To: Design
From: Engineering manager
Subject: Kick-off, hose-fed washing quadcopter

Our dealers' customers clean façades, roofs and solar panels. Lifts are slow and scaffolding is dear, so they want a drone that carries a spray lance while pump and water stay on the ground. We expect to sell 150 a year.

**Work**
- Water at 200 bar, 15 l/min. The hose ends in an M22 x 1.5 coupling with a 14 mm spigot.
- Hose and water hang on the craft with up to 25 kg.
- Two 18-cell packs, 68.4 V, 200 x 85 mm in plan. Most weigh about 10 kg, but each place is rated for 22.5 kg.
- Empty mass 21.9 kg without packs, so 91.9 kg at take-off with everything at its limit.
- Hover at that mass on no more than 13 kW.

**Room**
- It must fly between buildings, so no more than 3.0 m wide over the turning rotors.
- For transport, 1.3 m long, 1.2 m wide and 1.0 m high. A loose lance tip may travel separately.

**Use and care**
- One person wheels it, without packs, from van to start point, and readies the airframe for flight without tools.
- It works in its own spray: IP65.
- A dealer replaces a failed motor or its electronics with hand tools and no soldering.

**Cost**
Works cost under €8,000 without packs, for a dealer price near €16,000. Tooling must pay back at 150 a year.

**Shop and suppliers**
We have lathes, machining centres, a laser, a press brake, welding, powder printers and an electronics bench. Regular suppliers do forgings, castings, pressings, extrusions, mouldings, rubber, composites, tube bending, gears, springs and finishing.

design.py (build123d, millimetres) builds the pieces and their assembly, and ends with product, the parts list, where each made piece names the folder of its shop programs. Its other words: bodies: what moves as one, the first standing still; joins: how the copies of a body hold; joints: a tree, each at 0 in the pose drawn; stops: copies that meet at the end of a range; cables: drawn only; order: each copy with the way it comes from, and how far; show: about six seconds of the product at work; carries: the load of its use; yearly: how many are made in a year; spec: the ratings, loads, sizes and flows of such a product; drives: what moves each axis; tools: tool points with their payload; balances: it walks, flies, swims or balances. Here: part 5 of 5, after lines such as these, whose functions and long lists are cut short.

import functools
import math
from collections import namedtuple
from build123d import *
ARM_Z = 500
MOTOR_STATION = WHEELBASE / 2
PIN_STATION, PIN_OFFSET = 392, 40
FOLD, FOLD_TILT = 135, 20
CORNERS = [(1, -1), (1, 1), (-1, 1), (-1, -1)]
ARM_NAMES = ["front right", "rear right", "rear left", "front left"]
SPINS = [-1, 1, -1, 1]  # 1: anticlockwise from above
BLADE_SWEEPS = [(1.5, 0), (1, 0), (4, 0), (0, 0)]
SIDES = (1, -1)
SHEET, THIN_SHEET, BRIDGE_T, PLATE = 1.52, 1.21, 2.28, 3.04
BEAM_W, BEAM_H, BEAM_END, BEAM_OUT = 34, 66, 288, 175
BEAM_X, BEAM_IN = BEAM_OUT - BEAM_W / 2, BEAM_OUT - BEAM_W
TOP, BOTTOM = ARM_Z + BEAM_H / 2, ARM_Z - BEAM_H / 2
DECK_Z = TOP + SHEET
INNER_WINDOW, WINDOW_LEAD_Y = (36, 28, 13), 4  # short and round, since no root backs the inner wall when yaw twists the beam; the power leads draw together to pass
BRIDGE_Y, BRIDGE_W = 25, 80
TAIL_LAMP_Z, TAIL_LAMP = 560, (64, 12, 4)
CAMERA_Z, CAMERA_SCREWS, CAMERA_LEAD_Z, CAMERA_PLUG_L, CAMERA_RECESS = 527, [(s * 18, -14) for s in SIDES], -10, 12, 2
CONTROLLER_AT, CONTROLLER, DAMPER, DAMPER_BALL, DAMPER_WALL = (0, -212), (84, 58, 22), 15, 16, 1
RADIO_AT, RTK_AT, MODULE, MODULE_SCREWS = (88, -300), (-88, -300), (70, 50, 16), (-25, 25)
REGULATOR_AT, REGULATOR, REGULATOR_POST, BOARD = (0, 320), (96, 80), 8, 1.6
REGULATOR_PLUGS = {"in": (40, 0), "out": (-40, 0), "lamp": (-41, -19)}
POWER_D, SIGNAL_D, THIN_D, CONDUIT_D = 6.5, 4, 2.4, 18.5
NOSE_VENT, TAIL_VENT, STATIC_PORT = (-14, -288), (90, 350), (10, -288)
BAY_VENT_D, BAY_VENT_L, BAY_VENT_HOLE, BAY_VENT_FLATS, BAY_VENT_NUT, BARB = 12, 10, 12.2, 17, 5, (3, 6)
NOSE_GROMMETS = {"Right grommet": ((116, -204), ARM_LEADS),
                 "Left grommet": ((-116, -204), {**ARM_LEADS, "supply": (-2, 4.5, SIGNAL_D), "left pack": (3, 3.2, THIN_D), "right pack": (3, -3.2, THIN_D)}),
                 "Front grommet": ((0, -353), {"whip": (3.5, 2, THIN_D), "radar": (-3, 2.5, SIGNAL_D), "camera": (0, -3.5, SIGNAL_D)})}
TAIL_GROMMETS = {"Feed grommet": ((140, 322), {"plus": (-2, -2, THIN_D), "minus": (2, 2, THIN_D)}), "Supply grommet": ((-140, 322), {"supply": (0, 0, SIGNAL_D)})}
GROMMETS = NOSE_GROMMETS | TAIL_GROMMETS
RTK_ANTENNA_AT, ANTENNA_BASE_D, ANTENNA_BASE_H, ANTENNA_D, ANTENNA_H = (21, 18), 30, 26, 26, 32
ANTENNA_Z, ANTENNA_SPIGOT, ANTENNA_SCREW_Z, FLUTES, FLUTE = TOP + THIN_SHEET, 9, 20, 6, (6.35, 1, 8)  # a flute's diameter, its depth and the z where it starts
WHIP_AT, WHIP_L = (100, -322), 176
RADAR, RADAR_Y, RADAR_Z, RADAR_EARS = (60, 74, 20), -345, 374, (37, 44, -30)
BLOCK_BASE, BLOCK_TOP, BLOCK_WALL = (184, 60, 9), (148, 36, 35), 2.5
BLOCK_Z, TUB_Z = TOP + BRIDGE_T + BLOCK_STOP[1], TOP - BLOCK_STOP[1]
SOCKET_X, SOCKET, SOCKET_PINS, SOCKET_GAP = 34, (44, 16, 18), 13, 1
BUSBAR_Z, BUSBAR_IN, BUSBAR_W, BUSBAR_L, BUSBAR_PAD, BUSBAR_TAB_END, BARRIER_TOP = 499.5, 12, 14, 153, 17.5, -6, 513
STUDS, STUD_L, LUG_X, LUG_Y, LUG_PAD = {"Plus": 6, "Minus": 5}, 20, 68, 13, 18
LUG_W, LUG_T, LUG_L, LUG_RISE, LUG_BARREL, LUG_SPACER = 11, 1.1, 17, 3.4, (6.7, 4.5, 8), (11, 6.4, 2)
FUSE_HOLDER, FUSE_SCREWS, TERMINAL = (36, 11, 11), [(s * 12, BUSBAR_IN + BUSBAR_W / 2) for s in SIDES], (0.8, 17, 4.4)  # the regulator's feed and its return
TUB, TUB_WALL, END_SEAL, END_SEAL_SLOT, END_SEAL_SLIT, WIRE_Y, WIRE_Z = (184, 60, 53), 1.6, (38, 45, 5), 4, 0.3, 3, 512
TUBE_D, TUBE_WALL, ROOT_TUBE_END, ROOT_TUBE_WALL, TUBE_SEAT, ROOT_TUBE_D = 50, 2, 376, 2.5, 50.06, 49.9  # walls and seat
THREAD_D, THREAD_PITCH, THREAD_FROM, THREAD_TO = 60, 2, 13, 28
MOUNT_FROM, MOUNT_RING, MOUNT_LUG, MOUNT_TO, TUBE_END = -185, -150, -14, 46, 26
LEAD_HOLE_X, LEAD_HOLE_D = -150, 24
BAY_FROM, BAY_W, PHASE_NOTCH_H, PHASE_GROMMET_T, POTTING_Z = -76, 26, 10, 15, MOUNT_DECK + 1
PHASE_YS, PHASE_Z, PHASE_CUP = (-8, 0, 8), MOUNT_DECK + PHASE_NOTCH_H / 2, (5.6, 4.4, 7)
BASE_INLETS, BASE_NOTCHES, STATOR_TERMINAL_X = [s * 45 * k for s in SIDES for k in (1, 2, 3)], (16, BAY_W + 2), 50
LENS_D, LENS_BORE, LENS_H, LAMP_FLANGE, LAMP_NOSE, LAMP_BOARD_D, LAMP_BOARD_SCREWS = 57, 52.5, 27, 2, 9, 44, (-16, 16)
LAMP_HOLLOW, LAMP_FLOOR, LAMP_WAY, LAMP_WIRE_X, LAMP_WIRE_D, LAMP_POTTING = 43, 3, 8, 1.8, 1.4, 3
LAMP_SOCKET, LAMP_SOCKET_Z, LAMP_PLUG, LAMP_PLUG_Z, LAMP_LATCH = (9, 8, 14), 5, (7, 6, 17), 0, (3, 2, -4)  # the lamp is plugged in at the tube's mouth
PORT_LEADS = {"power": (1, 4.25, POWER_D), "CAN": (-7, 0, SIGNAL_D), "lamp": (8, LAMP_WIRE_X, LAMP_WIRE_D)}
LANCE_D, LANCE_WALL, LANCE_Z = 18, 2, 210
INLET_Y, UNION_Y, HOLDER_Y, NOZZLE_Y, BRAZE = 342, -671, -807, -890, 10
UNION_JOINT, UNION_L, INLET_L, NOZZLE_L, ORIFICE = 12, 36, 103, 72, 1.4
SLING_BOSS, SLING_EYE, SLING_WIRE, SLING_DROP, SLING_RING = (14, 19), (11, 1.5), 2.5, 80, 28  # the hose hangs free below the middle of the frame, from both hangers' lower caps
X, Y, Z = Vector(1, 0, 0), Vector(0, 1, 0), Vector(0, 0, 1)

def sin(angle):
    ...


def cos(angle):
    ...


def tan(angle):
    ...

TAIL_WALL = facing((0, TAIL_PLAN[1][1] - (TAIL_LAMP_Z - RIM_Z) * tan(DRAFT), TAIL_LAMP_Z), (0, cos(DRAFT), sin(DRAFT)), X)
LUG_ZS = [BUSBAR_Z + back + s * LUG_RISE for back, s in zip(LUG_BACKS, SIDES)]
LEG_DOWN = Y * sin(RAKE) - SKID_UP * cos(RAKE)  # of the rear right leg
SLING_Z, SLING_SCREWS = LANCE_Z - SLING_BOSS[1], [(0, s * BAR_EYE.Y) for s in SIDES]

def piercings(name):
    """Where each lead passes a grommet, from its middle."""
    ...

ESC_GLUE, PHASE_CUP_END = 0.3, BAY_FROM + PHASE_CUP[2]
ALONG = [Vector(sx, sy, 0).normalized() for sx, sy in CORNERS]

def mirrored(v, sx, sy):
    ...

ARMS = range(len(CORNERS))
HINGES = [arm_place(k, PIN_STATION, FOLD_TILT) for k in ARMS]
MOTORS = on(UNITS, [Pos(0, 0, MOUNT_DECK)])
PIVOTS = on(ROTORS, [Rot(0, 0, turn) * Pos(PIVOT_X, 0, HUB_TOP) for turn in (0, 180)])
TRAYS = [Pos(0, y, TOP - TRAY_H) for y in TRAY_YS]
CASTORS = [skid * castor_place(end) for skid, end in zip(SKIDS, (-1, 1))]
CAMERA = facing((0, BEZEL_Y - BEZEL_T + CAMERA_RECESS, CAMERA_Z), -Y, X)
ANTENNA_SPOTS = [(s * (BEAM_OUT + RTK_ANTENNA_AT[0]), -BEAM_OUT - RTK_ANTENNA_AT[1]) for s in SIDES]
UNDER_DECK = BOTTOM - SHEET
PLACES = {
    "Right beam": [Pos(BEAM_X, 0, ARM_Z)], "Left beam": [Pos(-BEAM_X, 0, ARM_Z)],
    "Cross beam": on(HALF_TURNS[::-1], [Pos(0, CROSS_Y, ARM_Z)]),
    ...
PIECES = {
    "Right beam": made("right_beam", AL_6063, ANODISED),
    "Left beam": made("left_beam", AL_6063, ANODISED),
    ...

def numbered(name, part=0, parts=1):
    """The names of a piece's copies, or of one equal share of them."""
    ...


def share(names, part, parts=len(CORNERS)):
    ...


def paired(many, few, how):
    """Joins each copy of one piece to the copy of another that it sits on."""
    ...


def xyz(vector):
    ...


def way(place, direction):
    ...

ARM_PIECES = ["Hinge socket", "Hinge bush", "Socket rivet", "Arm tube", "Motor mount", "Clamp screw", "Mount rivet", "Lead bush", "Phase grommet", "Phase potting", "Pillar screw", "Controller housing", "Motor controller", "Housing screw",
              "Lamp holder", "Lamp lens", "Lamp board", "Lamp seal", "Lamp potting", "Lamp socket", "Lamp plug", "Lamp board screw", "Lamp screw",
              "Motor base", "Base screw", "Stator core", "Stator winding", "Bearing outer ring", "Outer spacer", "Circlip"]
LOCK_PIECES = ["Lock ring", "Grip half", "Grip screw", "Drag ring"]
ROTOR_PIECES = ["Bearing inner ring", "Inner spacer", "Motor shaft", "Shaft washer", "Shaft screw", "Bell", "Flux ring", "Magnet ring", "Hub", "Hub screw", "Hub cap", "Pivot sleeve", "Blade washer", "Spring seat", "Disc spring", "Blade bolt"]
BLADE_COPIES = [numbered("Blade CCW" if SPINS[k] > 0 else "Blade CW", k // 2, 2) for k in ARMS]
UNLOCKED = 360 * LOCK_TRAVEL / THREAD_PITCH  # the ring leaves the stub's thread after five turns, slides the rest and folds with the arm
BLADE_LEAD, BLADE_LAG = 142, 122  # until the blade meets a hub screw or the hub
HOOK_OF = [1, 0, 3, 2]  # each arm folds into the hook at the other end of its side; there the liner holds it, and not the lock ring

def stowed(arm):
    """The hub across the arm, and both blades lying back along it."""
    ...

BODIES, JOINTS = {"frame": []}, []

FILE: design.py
for arm, name in enumerate(ARM_NAMES):
    BODIES |= {f"{name} arm": share(ARM_PIECES, arm), f"{name} lock": share(LOCK_PIECES, arm), f"{name} rotor": share(ROTOR_PIECES, arm)}
    JOINTS += [
        {"name": f"{name} fold", "type": "hinge", "on": "frame", "moves": f"{name} arm", "at": xyz((HINGES[arm] * Pos(PIN_OFFSET, 0, 0)).position), "axis": xyz(way(HINGES[arm], Y)), "range": [0, FOLD],
         "after": {f"{name} lock": UNLOCKED, **stowed(arm)}, "holds_by": share(["Lock ring", "Hinge stub"], arm)},
        {"name": f"{name} lock", "type": "screw", "on": f"{name} arm", "moves": f"{name} lock", "at": xyz(HINGES[arm].position), "axis": xyz(ALONG[arm]), "pitch": THREAD_PITCH, "range": [0, UNLOCKED], "comes_out": True,
         "holds_by": share(["Drag ring", "Arm tube"], arm)},
        {"name": f"{name} rotor", "type": "hinge", "on": f"{name} arm", "moves": f"{name} rotor", "at": xyz(MOTORS[arm].position), "axis": [0, 0, 1]}]
    for k, copy in enumerate(BLADE_COPIES[arm]):
        BODIES[f"{name} blade {k + 1}"] = [copy, *numbered("Blade bush", 2 * arm + k, len(PIVOTS))]
        JOINTS.append({"name": f"{name} blade {k + 1}", "type": "hinge", "on": f"{name} rotor", "moves": f"{name} blade {k + 1}", "at": xyz(PIVOTS[2 * arm + k].position), "axis": [0, 0, 1],
                       "range": sorted(SPINS[arm] * end - BLADE_SWEEPS[arm][k] for end in (BLADE_LEAD, -BLADE_LAG)), "holds_by": [numbered("Blade washer", 2 * arm + k, len(PIVOTS))[0], copy]})
for k, (name, place) in enumerate(zip(("right wheel", "left wheel"), PLACES["Castor wheel"])):
    BODIES[name] = numbered("Castor wheel", k, 2)
    JOINTS.append({"name": name, "type": "hinge", "on": "frame", "moves": name, "at": xyz(place.position), "axis": xyz(way(place, Z))})

STOPS = [stop for arm, name in enumerate(ARM_NAMES) for stop in (
    {"joint": f"{name} fold", "at": 0, "between": share(["Hinge socket", "Hinge stub"], arm)},
    {"joint": f"{name} fold", "at": FOLD, "between": share(["Arm tube"], arm) + share(["Hook liner"], HOOK_OF[arm])})]

JOINS = [
    *paired("Tray wall", "Battery tray", "weld"), *[[strap, wall, "tie"] for k in range(len(TRAYS)) for strap in numbered("Pack strap", k, 2) for wall in numbered("Tray wall", k, 2)],
    *[[dowel, beam, "press"] for k, beam in enumerate(("Right beam-1", "Left beam-1")) for dowel in numbered("Deck dowel", k, 2)],
    *paired("Nose gasket", "Nose deck", "glue"), *paired("Tail gasket", "Tail deck", "glue"), *paired("Status lamp", "Tail cover", "glue"), *paired("Tail blank", "Tail cover", "glue"),
    *paired("Socket seal", "Socket block", "glue"), *paired("Block gasket", "Bridge", "glue"), *paired("Plus stud", "Busbar", "press"), *paired("Minus stud", "Minus busbar", "press"),
    *paired("Tail panel", "Tail cover", "glue"),  # it is bedded on sealant, which shuts the screw holes under it
    *paired("Hook liner", "Arm hook", "glue"), *paired("Root tube", "Arm root", "glue"), *paired("Hinge stub", "Root tube", "glue"), *paired("Lead clamp", "Root tube", "glue"),
    *paired("Socket rivet", "Hinge socket", "stake"), *paired("Mount rivet", "Motor mount", "stake"),
    *[[bush, blade, "press"] for bush, blade in zip(numbered("Blade bush"), [copy for pair in BLADE_COPIES for copy in pair])],
    *paired("Hinge bush", "Hinge socket", "press"), *paired("Arm tube", "Hinge socket", "glue"), *paired("Grip half", "Lock ring", "clamp"), *paired("Motor mount", "Arm tube", "clamp"),
    *paired("Lead bush", "Motor mount", "press"), *paired("Motor controller", "Controller housing", "glue"), *paired("Lamp lens", "Lamp holder", "glue"), *paired("Lamp potting", "Lamp holder", "glue"),
    *paired("Phase potting", "Controller housing", "glue"), *paired("Phase grommet", "Phase potting", "glue"), *paired("Lamp socket", "Lamp potting", "glue"), *paired("Lamp plug", "Lamp socket", "snap"),
    *paired("Stator core", "Motor base", "glue"), *paired("Flux ring", "Bell", "glue"), *paired("Magnet ring", "Flux ring", "glue"),
    *paired("Foam sleeve", "Skid", "press"), *paired("Orifice insert", "Nozzle", "glue"),
    *[[clamp, f"Skid-{1 + (sx < 0)}", "clamp"] for clamp, (sx, _) in zip(numbered("Leg clamp"), CORNERS)],
    *paired("Castor cap", "Skid", "clamp"), *paired("Castor saddle", "Skid", "clamp"),
    *paired("Lance hanger", "Crossbar", "clamp"), *paired("Lance hanger", "Lance tube", "clamp"),
    *paired("Hanger cap", "Crossbar", "clamp"), *paired("Sling cap", "Lance tube", "clamp"),
    # the fittings are silver-brazed by torch
    *paired("Inlet", "Lance tube", "solder"), *paired("Union nipple", "Lance tube", "solder"), *paired("Union nut", "Lance extension", "solder"), *paired("Nozzle holder", "Lance extension", "solder"),
]


# ---- order of assembly
def put(copies, direction=None, travel=None):
    return {"put": copies, **({"from": xyz(direction), "travel": travel} if travel else {})}


def fit(name, travel, own=Z, part=0, parts=1):
    """Steps that bring each copy in along one of its own directions; those that come from one side go in together."""
    sides = {}
    for copy in numbered(name, part, parts):
        sides.setdefault(tuple(xyz(way(PLACES[name][int(copy.rsplit("-")[-1]) - 1], own))), []).append(copy)
    return [put(copies, side, travel) for side, copies in sides.items()]


def group(name, steps, direction, travel):
    return [{"group": name, "steps": steps}, put(["@" + name], direction, travel)]


def power_steps():
    plus = [put(["Busbar-1"]), *fit("Plus stud", 22, -Z), *fit("Fuse holder", 12), *fit("Fuse screw", 12)]
    minus = [put(["Minus busbar-1"]), *fit("Minus stud", 22, -Z), *fit("Return terminal", 10), *fit("Return bolt", 15), *fit("Return nut", 10)]
    return [put(["Socket block-1"]), *[put(share(["Power socket", "Power contact", "Signal contact"], k, 2), -Z, 60) for k in (0, 1)], *fit("Socket screw", 60), {**put(numbered("Socket seal")), "in_place": "poured"},
            put(["Block gasket-1"], -Z, 45), put(["Bridge-1"], -Z, 45), put(["Block gasket-2"], -Z, 45), *group("plus busbar", plus, -Z, 30), *group("minus busbar", minus, -Z, 30), *fit("Busbar screw", 30)]


def feed_steps():
    """With the arms on and their leads drawn through, the lugs go on the studs from below, and the tub shuts them in."""
    upper, lower = [share([f"{pole} lug" for pole in STUDS], 0, 1)[k::2] for k in (0, 1)]
    return [put(upper, -Z, 25), *fit("Lug spacer", 20), put(lower, -Z, 20), *[step for name in ("washer", "nut") for pole in STUDS for step in fit(f"{pole} {name}", 15)],
            *fit("End seal", 15), put(["Busbar tub-1"], -Z, 150), *fit("Block screw", 40)]


def skid_steps(k):
    skid, castor, own = f"Skid-{k + 1}", CASTORS[k], functools.partial(fit, part=k, parts=2)
    clamps = [put([f"Leg clamp-{n + 1}"], -mirrored(LEG_DOWN, *c), 300) for n, c in enumerate(CORNERS) if (c[0] < 0) == k]
    return [put([skid]), *[{"put": [sleeve], "along": skid} for sleeve in numbered("Foam sleeve", k, 2)], *clamps, *own("Leg socket right", 50, -Z), *own("Leg socket left", 50, -Z), *own("Leg screw", 40), *own("Leg nut", 12),
            *own("Castor cap", 25), *own("Castor saddle", 25), put(share(["Castor fork", "Castor wheel"], k, 2), way(castor, Z), 20), *own("Castor bolt", 50), *own("Castor nut", 15)]


def motor_steps(arm):
    own, bearings = functools.partial(fit, part=arm, parts=4), [share(["Bearing outer ring", "Bearing inner ring"], 2 * arm + k, 8) for k in (0, 1)]
    return [put(share(["Motor base"], arm)), put(share(["Stator core", "Stator winding"], arm), Z, 50), put(bearings[1], -Z, 50), *own("Outer spacer", 45, -Z), *own("Inner spacer", 45, -Z), put(bearings[0], -Z, 30),
            *own("Circlip", 20, -Z), *own("Motor shaft", 45), *own("Shaft washer", 20), *own("Shaft screw", 30)]


def arm_steps(arm):
    """The bare mount goes on the tube first. Motor and controller are wired and potted as one drive, whose leads go down the port as it is lowered; the lamp is plugged in last."""
    name, out, own = ARM_NAMES[arm], ALONG[arm], functools.partial(fit, part=arm, parts=4)
    first = lambda piece: put(share([piece], arm))
    poured = lambda piece: {**first(piece), "in_place": "poured"}
    lamp = [first("Lamp holder"), *own("Lamp seal", 15), *own("Lamp board", 10), *own("Lamp board screw", 10), *own("Lamp socket", 30, -Z), poured("Lamp potting"), *own("Lamp lens", 20), *own("Lamp plug", 25, -Z)]
    controller = [first("Controller housing"), *own("Motor controller", 45, -Z), *own("Lead bush", 15, -Z)]
    drive = [*motor_steps(arm), *own("Phase grommet", 20), *group(f"{name} controller", controller, Z, 25), poured("Phase potting")]
    blades = [step for k, copy in enumerate(BLADE_COPIES[arm]) for step in group(f"{name} blade {k + 1}", [put([copy]), *fit("Blade bush", 12, Z, 2 * arm + k, len(PIVOTS))], Z, 40)]
    lower, upper = [share(["Blade washer"], arm)[k::2] for k in (0, 1)]
    return [*group(f"{name} tube", [first("Hinge socket"), *own("Hinge bush", 15), put(share(["Arm tube"], arm), out, 60), *own("Socket rivet", 12)], out, 90), *own("Hinge pin", 60), *own("Pin washer", 15), *own("Pin nut", 15),
            *own("Lock ring", 660), *own("Drag ring", 570), *own("Grip half", 45, Y), *own("Grip screw", 20), *own("Motor mount", 230, X), *own("Clamp screw", 25), *own("Mount rivet", 12),
            *group(f"{name} drive", drive, Z, 20), *own("Housing screw", 15), *own("Pillar screw", 35), *own("Base screw", 65), *group(f"{name} lamp", lamp, out, 25), *own("Lamp screw", 10),
            *group(f"{name} bell", [first("Bell"), *own("Flux ring", 10, -Z), *own("Magnet ring", 35, -Z)], Z, 80), *own("Hub", 30), *own("Hub screw", 30),
            *own("Pivot sleeve", 20), put(lower, Z, 20), *blades, put(upper, Z, 10), *own("Spring seat", 10), *own("Disc spring", 10), *own("Hub cap", 10), *own("Blade bolt", 35)]


def grommets(names):
    return put([f"{name}-1" for name in names], Z, 10)


NOSE_STEPS = [put(["Nose deck-1"]), grommets(NOSE_GROMMETS), put(["Static port-1", "Bay vent-1"], -Z, 20), put(numbered("Vent nut")[:2], Z, 20),
              *group("flight controller", [put(["Flight controller-1"]), *fit("Damper", 12, -Z)], Z, 10), *fit("Damper screw", 12),
              *fit("Radio link", 10), *fit("RTK receiver", 10), *fit("Module screw", 12), *fit("Long standoff", 10), *fit("Standoff screw", 12),
              *group("camera", [put(["Camera bezel-1"]), *fit("Camera", 20), *fit("Camera screw", 35)], -Y, 40), *fit("Bezel screw", 15)]
TAIL_STEPS = [put(["Tail deck-1"]), grommets(TAIL_GROMMETS), put(["Bay vent-2"], -Z, 20), put(numbered("Vent nut")[2:], Z, 20), *fit("Board standoff", 10), *fit("Regulator board", 10), *fit("Board screw", 10)]
LANCE_STEPS = [put(["Lance tube-1"]), *fit("Inlet", 20, -Z), *fit("Union nipple", 20),
               *group("lance tip", [put(["Lance extension-1"]), *fit("Union nut", 20, -Z), *fit("Nozzle holder", 20), *fit("Union seal", 20, -Z), *fit("Nozzle seal", 20),
                                    *group("nozzle", [put(["Nozzle-1"]), *fit("Orifice insert", 75, -Z)], -Y, 20)], -Y, 20)]
ORDER = [
    put(["Right beam-1"]), put(numbered("Cross beam"), -X, 20), put(["Left beam-1"], -X, 20), *fit("Window trim", 10), *fit("Inner window trim", 10), *fit("Deck dowel", 10), *fit("Front lower deck", 20, -Z), *fit("Rear lower deck", 20, -Z), *fit("Lower deck screw", 12),
    *fit("Beam sleeve", 40, -Z), *fit("Arm root", 20, X), *fit("Root screw", 55), *fit("Root bolt", 55), *fit("Root nut", 15), put(numbered("Root cover"), Z, 10), *fit("Root cover screw", 10), *fit("Blanking plug", 12),
    *fit("Antenna base", 12), *fit("RTK antenna", 12), *fit("Antenna screw", 8), *fit("Arm hook", 20, X), *fit("Hook screw", 12), *fit("Hook liner", 20),
    *fit("Radar bracket", 15, -Z), *fit("Bracket bolt", 15), *fit("Bracket nut", 10), *fit("Foot screw", 15), *fit("Radar", 15), *fit("Radar screw", 12), *fit("Whip antenna", 20, -Z), *fit("Whip nut", 15),
    *[step for k, name in enumerate(("front", "rear")) for step in group(f"{name} tray", [put(numbered("Battery tray", k, 2)), *fit("Tray wall", 15, -Z, k, 2)], Z, 170)], *fit("Tray screw", 12),
    {**put(numbered("Pack strap")), "in_place": "threaded"}, *group("power", power_steps(), Z, 60), *fit("Bridge screw", 12),
    *[step for k, name in enumerate(("right", "left")) for step in group(f"{name} skid", skid_steps(k), -Z, 30)], *fit("Leg plate screw", 14),
    *[step for k, name in enumerate(("front", "rear")) for step in group(f"{name} crossbar", [
        put([f"Crossbar-{k + 1}"]), *[s for n in (k, 3 - k) for s in fit("Crossbar end", 30, -Z, n, 4) + fit("Crossbar screw", 30, Z, n, 4) + fit("Crossbar nut", 10, Z, n, 4)]], mirrored(Vector(0, LEG_DOWN.Y, LEG_DOWN.Z).normalized(), *CORNERS[k]), 40)],
    *fit("Leg clamp bolt", 28), *fit("Leg clamp nut", 12),
    *fit("Lance hanger", 20, -Z), *fit("Hanger cap", 20, Y), *fit("Hanger screw", 20, Z, 0, 2), *group("lance", LANCE_STEPS, -Z, 30), *fit("Sling cap", 20, Y), *fit("Hanger screw", 20, Z, 1, 2),
    *fit("Hose sling", 20, -Z), *fit("Sling screw", 15),
    *fit("Root tube", 50), *fit("Boss screw", 12), *fit("Lead clamp", 15), *fit("Hinge stub", 45), *fit("Stub screw", 12), *[step for arm in ARMS for step in arm_steps(arm)], *feed_steps(),
    *group("nose", NOSE_STEPS, Z, 30), *group("tail", TAIL_STEPS, Z, 30), *fit("Deck screw", 12), *fit("Short standoff", 15), *fit("Tail standoff", 15), *fit("Nose gasket", 70), *fit("Tail gasket", 50),
    *fit("Nose cover", 140), *group("tail lid", [put(["Tail cover-1"]), *fit("Tail blank", 10), *fit("Status lamp", 10), *fit("Tail panel", 15)], Z, 90),
    *fit("Sealing washer", 30), *fit("Cover screw", 30), *fit("Nose screw", 15), *fit("Panel screw", 15),
]

# ---- cables
RED_WIRE, BLACK_WIRE, GREY_WIRE = "red silicone", "black silicone", "grey rubber"
CABLE_BEND = 3.3  # in diameters
POWER_LANE_Z, CAN_LANE_Z, CROSSING_Z, SUPPLY_LANE_Z, COAX_LANE_Z, THIN_LANE_Z = ARM_Z - 5.5, ARM_Z + 1, ARM_Z + 7.5, ARM_Z + 6.5, ARM_Z + 9, ARM_Z + 15
BUNDLE_POWER_Z, BUNDLE_CAN_Z, CONDUIT_FROM, CONDUIT_BEND_END = ARM_Z - 2, ARM_Z + 3.2, 335, PIN_STATION + 110
CONTROLLER_PORT_X, CONTROLLER_PORT_Z = CONTROLLER[0] / 2 - 2, DECK_Z + DAMPER + CONTROLLER[2] / 2
MODULE_PORT_X, MODULE_PORT_Z = RADIO_AT[0] - MODULE[0] / 2 + 2, DECK_Z + MODULE[2] / 2
BOARD_TOP, TAIL_LANE_Z = DECK_Z + REGULATOR_POST + BOARD, 568
SLACK_FROM, SLACK_LEAD, SLACK_R, SLACK_PITCH, SLACK_TURNS = 560, 36, 17, 72, 3
LAMP_SLACK = [(-120 + 14 * k, 14 * (-1) ** k * (0 < k < 9)) for k in range(10)]  # folds in the lamp's leads let its plug come 60 out of the tube


def cable(d, finish, frame=(), arm=None, points=()):
    """Straight runs through corners on the frame and then on an arm; each corner is rounded."""
    corners = [("frame", Vector(p)) for p in frame] + [(f"{ARM_NAMES[arm]} arm", Vector(p)) for p in points]
    runs = [(b - a).normalized() for (_, a), (_, b) in zip(corners, corners[1:])]
    through = [(*corners[0], runs[0])]
    for (body, corner), before, after in zip(corners[1:], runs, runs[1:]):
        lead = CABLE_BEND * d * tan(before.get_angle(after) / 2)
        through += [(body, corner - before * lead, before), (body, corner + after * lead, after)] if lead > 0.1 else [(body, corner, after)]
    return {"d": d, "finish": finish, "through": [[body, xyz(point), xyz(run)] for body, point, run in [*through, (*corners[-1], runs[-1])]]}


def through(grommet, lead):
    (x, y), _ = GROMMETS[grommet]
    u, v, _ = piercings(grommet)[lead]
    return x + u, y + v


def arm_cables(arm):
    sx, sy = CORNERS[arm]
    side = lambda x, y, z: Vector(sx * x, y, z)
    unit_point = lambda x, across, z: ALONG[arm] * (MOTOR_STATION + x) + Vector(sx, -sy).normalized() * across + Z * (ARM_Z + z)
    lane = lambda station, across, z: unit_point(station - MOTOR_STATION, across, z - ARM_Z)

    def slack(across, z, angle):
        """Three loose turns in the arm tube give the 90 mm that the fold draws out."""
        turns = [lane(SLACK_FROM + SLACK_LEAD + k * SLACK_PITCH / 4, SLACK_R * cos(angle + 90 * k), ARM_Z + SLACK_R * sin(angle + 90 * k)) for k in range(4 * SLACK_TURNS + 1)]
        return [lane(CONDUIT_BEND_END, across, z), lane(SLACK_FROM, across, z), *turns, lane(SLACK_FROM + 2 * SLACK_LEAD + SLACK_TURNS * SLACK_PITCH, across, z)]

    # a slit corrugated conduit, fast in the lead clamp and free in the arm tube, guards the leads in the hinge and pushes them back as the arm unfolds
    found = [cable(CONDUIT_D, "black plastic", [lane(station, 0, ARM_Z) for station in (CONDUIT_FROM, ROOT_TUBE_END)], arm, [lane(station, 0, ARM_Z) for station in (CONDUIT_BEND_END, SLACK_FROM)])]
    lug_z, window_z = LUG_ZS[sy < 0], (CROSSING_Z, POWER_LANE_Z)[sy < 0]
    port = lambda lead, s, z: unit_point(LEAD_HOLE_X + PORT_LEADS[lead][0], s * PORT_LEADS[lead][1], z)
    for pole, finish in zip(SIDES, (RED_WIRE, BLACK_WIRE)):
        out, y = -pole * sy, BRIDGE_Y + pole * LUG_Y  # the lead that turns first keeps to the inside of the beam
        x, across, window_y = BEAM_X + out * 7.5, out * 3.3, BRIDGE_Y + pole * WINDOW_LEAD_Y
        frame = [side(LUG_X + LUG_L, y, lug_z), side(TUB[0] / 2 + 5, y, lug_z), side(BEAM_IN - 18, window_y, window_z), side(x, window_y, window_z), side(x, sy * 80, window_z), side(x, sy * 135, POWER_LANE_Z),
                 side(x, sy * (x + 11 - out * 6), POWER_LANE_Z), lane(275, out * 4.2 - 7.8, POWER_LANE_Z), lane(320, across, BUNDLE_POWER_Z), lane(ROOT_TUBE_END, across, BUNDLE_POWER_Z)]
        found.append(cable(POWER_D, finish, frame, arm, [*slack(across, BUNDLE_POWER_Z, out * 60 - 90), *[port("power", out, z) for z in (BUNDLE_POWER_Z - ARM_Z, POTTING_Z)]]))
    x, y = through("Right grommet", "front CAN" if sy < 0 else "rear CAN")
    turn = [side(-y, y, CAN_LANE_Z)] if sy < 0 else [side(BEAM_X, y, CAN_LANE_Z), side(BEAM_X, BEAM_X + 12, CAN_LANE_Z), lane(275, -8.5, CAN_LANE_Z)]
    frame = [side(CONTROLLER_PORT_X, y, CONTROLLER_PORT_Z), side(x, y, CONTROLLER_PORT_Z), side(x, y, CAN_LANE_Z), *turn, lane(320, 0, BUNDLE_CAN_Z), lane(ROOT_TUBE_END, 0, BUNDLE_CAN_Z)]
    found.append(cable(SIGNAL_D, GREY_WIRE, frame, arm, [*slack(0, BUNDLE_CAN_Z, 90), *[port("CAN", 0, z) for z in (BUNDLE_CAN_Z - ARM_Z, POTTING_Z)]]))
    for s, finish in ((sx * sy, RED_WIRE), (-sx * sy, BLACK_WIRE)):  # controller to lamp plug, and the socket's tails to the lamp board; all four lamps are wired alike
        along = lambda corners: [unit_point(x, s * LAMP_WIRE_X, z) for x, z in corners]
        found.append(cable(LAMP_WIRE_D, finish, (), arm, [port("lamp", s, POTTING_Z), port("lamp", s, 0), *along([*LAMP_SLACK, (MOUNT_TO + LAMP_PLUG_Z - LAMP_PLUG[2], 0)])]))
        found.append(cable(LAMP_WIRE_D, finish, (), arm, along([(MOUNT_TO + z, 0) for z in (LAMP_SOCKET_Z, LAMP_NOSE + 0.5)])))
    return found + [cable(POWER_D, BLACK_WIRE, (), arm, [unit_point(x, across, PHASE_Z) for x in (PHASE_CUP_END, -STATOR_TERMINAL_X)]) for across in PHASE_YS]


def tub_way(end, side):
    """Over the barrier and out through an end seal."""
    return [(end * x, BRIDGE_Y + side * y, z) for x, y, z in ((60, 11, BARRIER_TOP + 5), (74, WIRE_Y, WIRE_Z))]


def supply_cables():
    plug = lambda name, shift=0: (REGULATOR_AT[0] + REGULATOR_PLUGS[name][0], REGULATOR_AT[1] + REGULATOR_PLUGS[name][1] + shift)
    bar_top, (bolt_x, bolt_y), found = BUSBAR_Z + PLATE, FUSE_SCREWS[0], []
    starts = ((FUSE_HOLDER[0] / 2, bar_top + FUSE_HOLDER[2] / 2), (bolt_x + TERMINAL[1], bar_top + TERMINAL[2] / 2 + 0.1))
    for pole, lead, finish, (start, z) in zip(SIDES, ("plus", "minus"), (RED_WIRE, BLACK_WIRE), starts):  # busbars to regulator
        x, y, hole, pin = BEAM_X - pole * 1.4, BRIDGE_Y + pole * bolt_y, through("Feed grommet", lead), plug("in", pole * -2)
        found.append(cable(THIN_D, finish, [(start, y, z), (36, y, z), (48, y, BARRIER_TOP + 5), *tub_way(1, pole), (x, BRIDGE_Y + pole * WIRE_Y, WIRE_Z), (x, 55, WIRE_Z), (x, 85, THIN_LANE_Z), (x, BEAM_END + 8, THIN_LANE_Z),
                                            (*hole, THIN_LANE_Z), (*hole, TAIL_LANE_Z), (*pin, TAIL_LANE_Z), (*pin, BOARD_TOP)]))
    tail, (x, y) = through("Supply grommet", "supply"), through("Left grommet", "supply")
    found.append(cable(SIGNAL_D, BLACK_WIRE, [(*plug("out"), BOARD_TOP), (*plug("out"), TAIL_LANE_Z), (*tail, TAIL_LANE_Z), (*tail, THIN_LANE_Z), (-BEAM_X, BEAM_END + 8, THIN_LANE_Z), (-BEAM_X, -110, THIN_LANE_Z),
                                              (-BEAM_X, -150, SUPPLY_LANE_Z), (-BEAM_X, y, SUPPLY_LANE_Z), (x, y, SUPPLY_LANE_Z), (x, y, CONTROLLER_PORT_Z), (-CONTROLLER_PORT_X, y, CONTROLLER_PORT_Z)]))
    loop = [plug("lamp"), (-110, plug("lamp")[1]), (-110, 366), (0, 366)]  # long enough to lift the cover and unplug it
    found.append(cable(THIN_D, GREY_WIRE, [(*plug("lamp"), BOARD_TOP), *[(*corner, TAIL_LAMP_Z) for corner in loop], TAIL_WALL.position]))
    for s, lead in zip(SIDES, ("right pack", "left pack")):  # each pack's management board to the flight controller
        (x, y), lane, pin_z = through("Left grommet", lead), -BEAM_IN - 9.5 - s * 1.5, BLOCK_Z + BLOCK_TOP[2] - SOCKET[2]
        port = y - s * 5.8
        found.append(cable(THIN_D, GREY_WIRE, [(s * SOCKET_X, BRIDGE_Y, pin_z), (s * SOCKET_X, BRIDGE_Y, pin_z - 14), (s * SOCKET_X - 4, BRIDGE_Y + s * 11, BARRIER_TOP + 9), *tub_way(-1, s), (lane, BRIDGE_Y + s * WIRE_Y, WIRE_Z),
                                               (lane, y, WIRE_Z), (x, y, WIRE_Z), (x, y, CONTROLLER_PORT_Z + 8), (-75, y, CONTROLLER_PORT_Z + 8), (-55, port, CONTROLLER_PORT_Z), (-CONTROLLER_PORT_X, port, CONTROLLER_PORT_Z)]))
    return found


def avionics_cables():
    module_y, data_y, high, found = RADIO_AT[1], CONTROLLER_AT[1] - 14, CONTROLLER_PORT_Z + 15, []
    for s, grommet, (x, y) in zip(SIDES, NOSE_GROMMETS, ANTENNA_SPOTS):
        u, v = through(grommet, "antenna")
        rise = [(x, y, ANTENNA_Z + ANTENNA_BASE_H - ANTENNA_SPIGOT), (x, y, COAX_LANE_Z), (s * (BEAM_OUT - 10), v, COAX_LANE_Z), (u, v, COAX_LANE_Z), (u, v, high)]
        port, ahead = (-MODULE_PORT_X, -30) if s > 0 else (RTK_AT[0] - MODULE[0] / 2 + 2, RTK_AT[0] - MODULE[0] / 2 - 18)
        found.append(cable(THIN_D, BLACK_WIRE, [*rise, (u, module_y + 50, high), (ahead, module_y + 30, high - 7), (ahead, module_y - 9, MODULE_PORT_Z), (port, module_y - 9, MODULE_PORT_Z)]))
        found.append(cable(THIN_D, GREY_WIRE, [(s * CONTROLLER_PORT_X, data_y, CONTROLLER_PORT_Z), (s * 56, data_y, CONTROLLER_PORT_Z), (s * 56, module_y + 45, CONTROLLER_PORT_Z - 6), (s * 40, module_y + 30, MODULE_PORT_Z),
                                               (s * 40, module_y + 9, MODULE_PORT_Z), (s * MODULE_PORT_X, module_y + 9, MODULE_PORT_Z)]))
    whip, radar, camera = [through("Front grommet", lead) for lead in ("whip", "radar", "camera")]
    found.append(cable(THIN_D, BLACK_WIRE, [(*WHIP_AT, UNDER_DECK + 10), (*WHIP_AT, ARM_Z), (*whip, ARM_Z), (*whip, MODULE_PORT_Z + 8), (30, module_y - 10, MODULE_PORT_Z), (MODULE_PORT_X, module_y - 10, MODULE_PORT_Z)]))
    found.append(cable(SIGNAL_D, BLACK_WIRE, [(0, RADAR_Y, RADAR_Z + 20), (0, RADAR_Y + 16, RADAR_Z + 20), (0, RADAR_Y + 26, BOTTOM - 26), (-28, RADAR_Y + 42, BOTTOM - 10), (-28, RADAR_Y + 42, ARM_Z - 10), (*radar, ARM_Z + 10), (*radar, CONTROLLER_PORT_Z + 4),
                                              (-20, module_y + 20, CONTROLLER_PORT_Z + 20), (-72, data_y - 24, CONTROLLER_PORT_Z + 14), (-72, data_y + 8, CONTROLLER_PORT_Z), (-CONTROLLER_PORT_X, data_y + 8, CONTROLLER_PORT_Z)]))
    lead_z = CAMERA_Z + CAMERA_LEAD_Z
    found.append(cable(SIGNAL_D, BLACK_WIRE, [(0, CAMERA.position.Y + CAMERA_PLUG_L, lead_z), (*camera, lead_z), (*camera, CONTROLLER_PORT_Z + 4), (16, module_y - 22, CONTROLLER_PORT_Z - 4),
                                              (28, module_y, MODULE_PORT_Z), (MODULE_PORT_X, module_y, MODULE_PORT_Z)]))
    barb = (STATIC_PORT[0], CONTROLLER_AT[1] - CONTROLLER[1] / 2 - BARB[1], CONTROLLER_PORT_Z)
    return found + [cable(SIGNAL_D, "clear silicone", [(*STATIC_PORT, TOP + BAY_VENT_L + 2), (*STATIC_PORT, CONTROLLER_PORT_Z), barb])]  # the barometer's hose


CABLES = [lead for arm in ARMS for lead in arm_cables(arm)] + supply_cables() + avionics_cables()

PARKED = {joint: value for arm in ARMS for joint, value in stowed(arm).items()}
RUN_UP = {f"{name} rotor": PARKED[f"{name} rotor"] + 4 * 360 * spin for name, spin in zip(ARM_NAMES, SPINS)}
BATTERY_KG, HOSE_KG = 22.5, 25

product = {
    "name": "Hose-fed washing quadcopter, 2,050 mm wheelbase",
    "yearly": 150,
    "pieces": PIECES,
    "bodies": BODIES,
    "joins": JOINS,
    "joints": JOINTS,
    "stops": STOPS,
    "drives": [{"joint": f"{name} rotor", "by": share(["Stator core", "Magnet ring"], arm), "rated": 13, "peak": 24, "speed": 2900 * 6} for arm, name in enumerate(ARM_NAMES)],
    "tools": [{"on": "Hose sling-1", "at": [0, 0, SLING_Z - SLING_DROP - SLING_RING / 2], "payload_kg": HOSE_KG}, *[{"on": tray, "at": xyz(place.position), "payload_kg": BATTERY_KG} for tray, place in zip(numbered("Battery tray"), TRAYS)]],
    "balances": True,
    # 68.4 V from two 18S packs (not fitted; their management boards fuse and switch them), 190 A in hover, 500 A peak: keyed power sockets, busbars, bolted lugs inside the tub, then a pair of 10 mm2 leads to each motor controller (48 A, 125 A peak).
    # Each pack reports its charge, current and temperature by its socket's three signal contacts and a lead to the flight controller.
    # Each controller (100 A, 160 A peak) drives its motor (82 A, 151 A peak) by three soldered 10 mm2 leads and its 12 V lamp by a sealed plug, senses the rotor from the phases, brakes it electrically, and hears the flight controller by CAN.
    # Its leads get their lugs and keyed plugs on the bench; these pass port, hinge, root and beam one after the other, so that a drive or a lamp is changed without cutting a lead.
    # The fuse holder (5 A) feeds the regulator board's three converters of 12 V and 1 A, each behind a fuse of its own; one six-core cable takes them to the flight controller.
    # Either of the first two carries it, the RTK receiver and the radio link alone (0.92 A). The third feeds what is outside (0.75 A): radar, camera and, through a further fuse, the status lamp, whose data comes by the sixth core.
    # The stop command comes by the radio link; unplugging the packs isolates the craft.
    "cables": CABLES,
    "order": ORDER,
    "show": [
        {"light": True, "seconds": 0.3},
        {"move": RUN_UP, "seconds": 3},
        {"move": {**{joint: value for joint, value in PARKED.items() if "blade" in joint}, **{f"{name} lock": UNLOCKED for name in ARM_NAMES}}, "seconds": 1.2},
        {"move": {f"{name} fold": FOLD for name in ARM_NAMES}, "seconds": 2},
    ],
    "carries": [*[{"on": [tray], "newtons": round(BATTERY_KG * 9.81)} for tray in numbered("Battery tray")], *[{"on": [copy], "newtons": round(HOSE_KG * 9.81)} for copy in ("Hose sling-1", "Inlet-1")]],
    # The lance has no valve: the pump on the ground starts and stops its 15 litres a minute.
    # The hose is tied to the sling's ring, 100 below the lance, and runs slack from there to the inlet.
    # IP65: both bays and the busbar tub are shut by gaskets, sealing washers and pierced grommets, and the bays breathe through membranes; controllers, phase joints and lamps are potted, and the beams drain.
    "spec": {"grams": 21900, "volts": 68.4, "watts": 13000, "ip": 65, "mates": [["Inlet-1", "M22x1.5"]],
             "loads": [{"in": "Lance tube-1", "bar": 200}, {"on": "Nozzle-1", "newtons": 50, "way": [0, 1, 0]}],
             "flows": [{"of": "water", "bar": 200, "in": [0, INLET_Y + INLET_L - 3, LANCE_Z], "out": [0, NOZZLE_Y - NOZZLE_L + 3, LANCE_Z], "bore": 1.3}]},
}
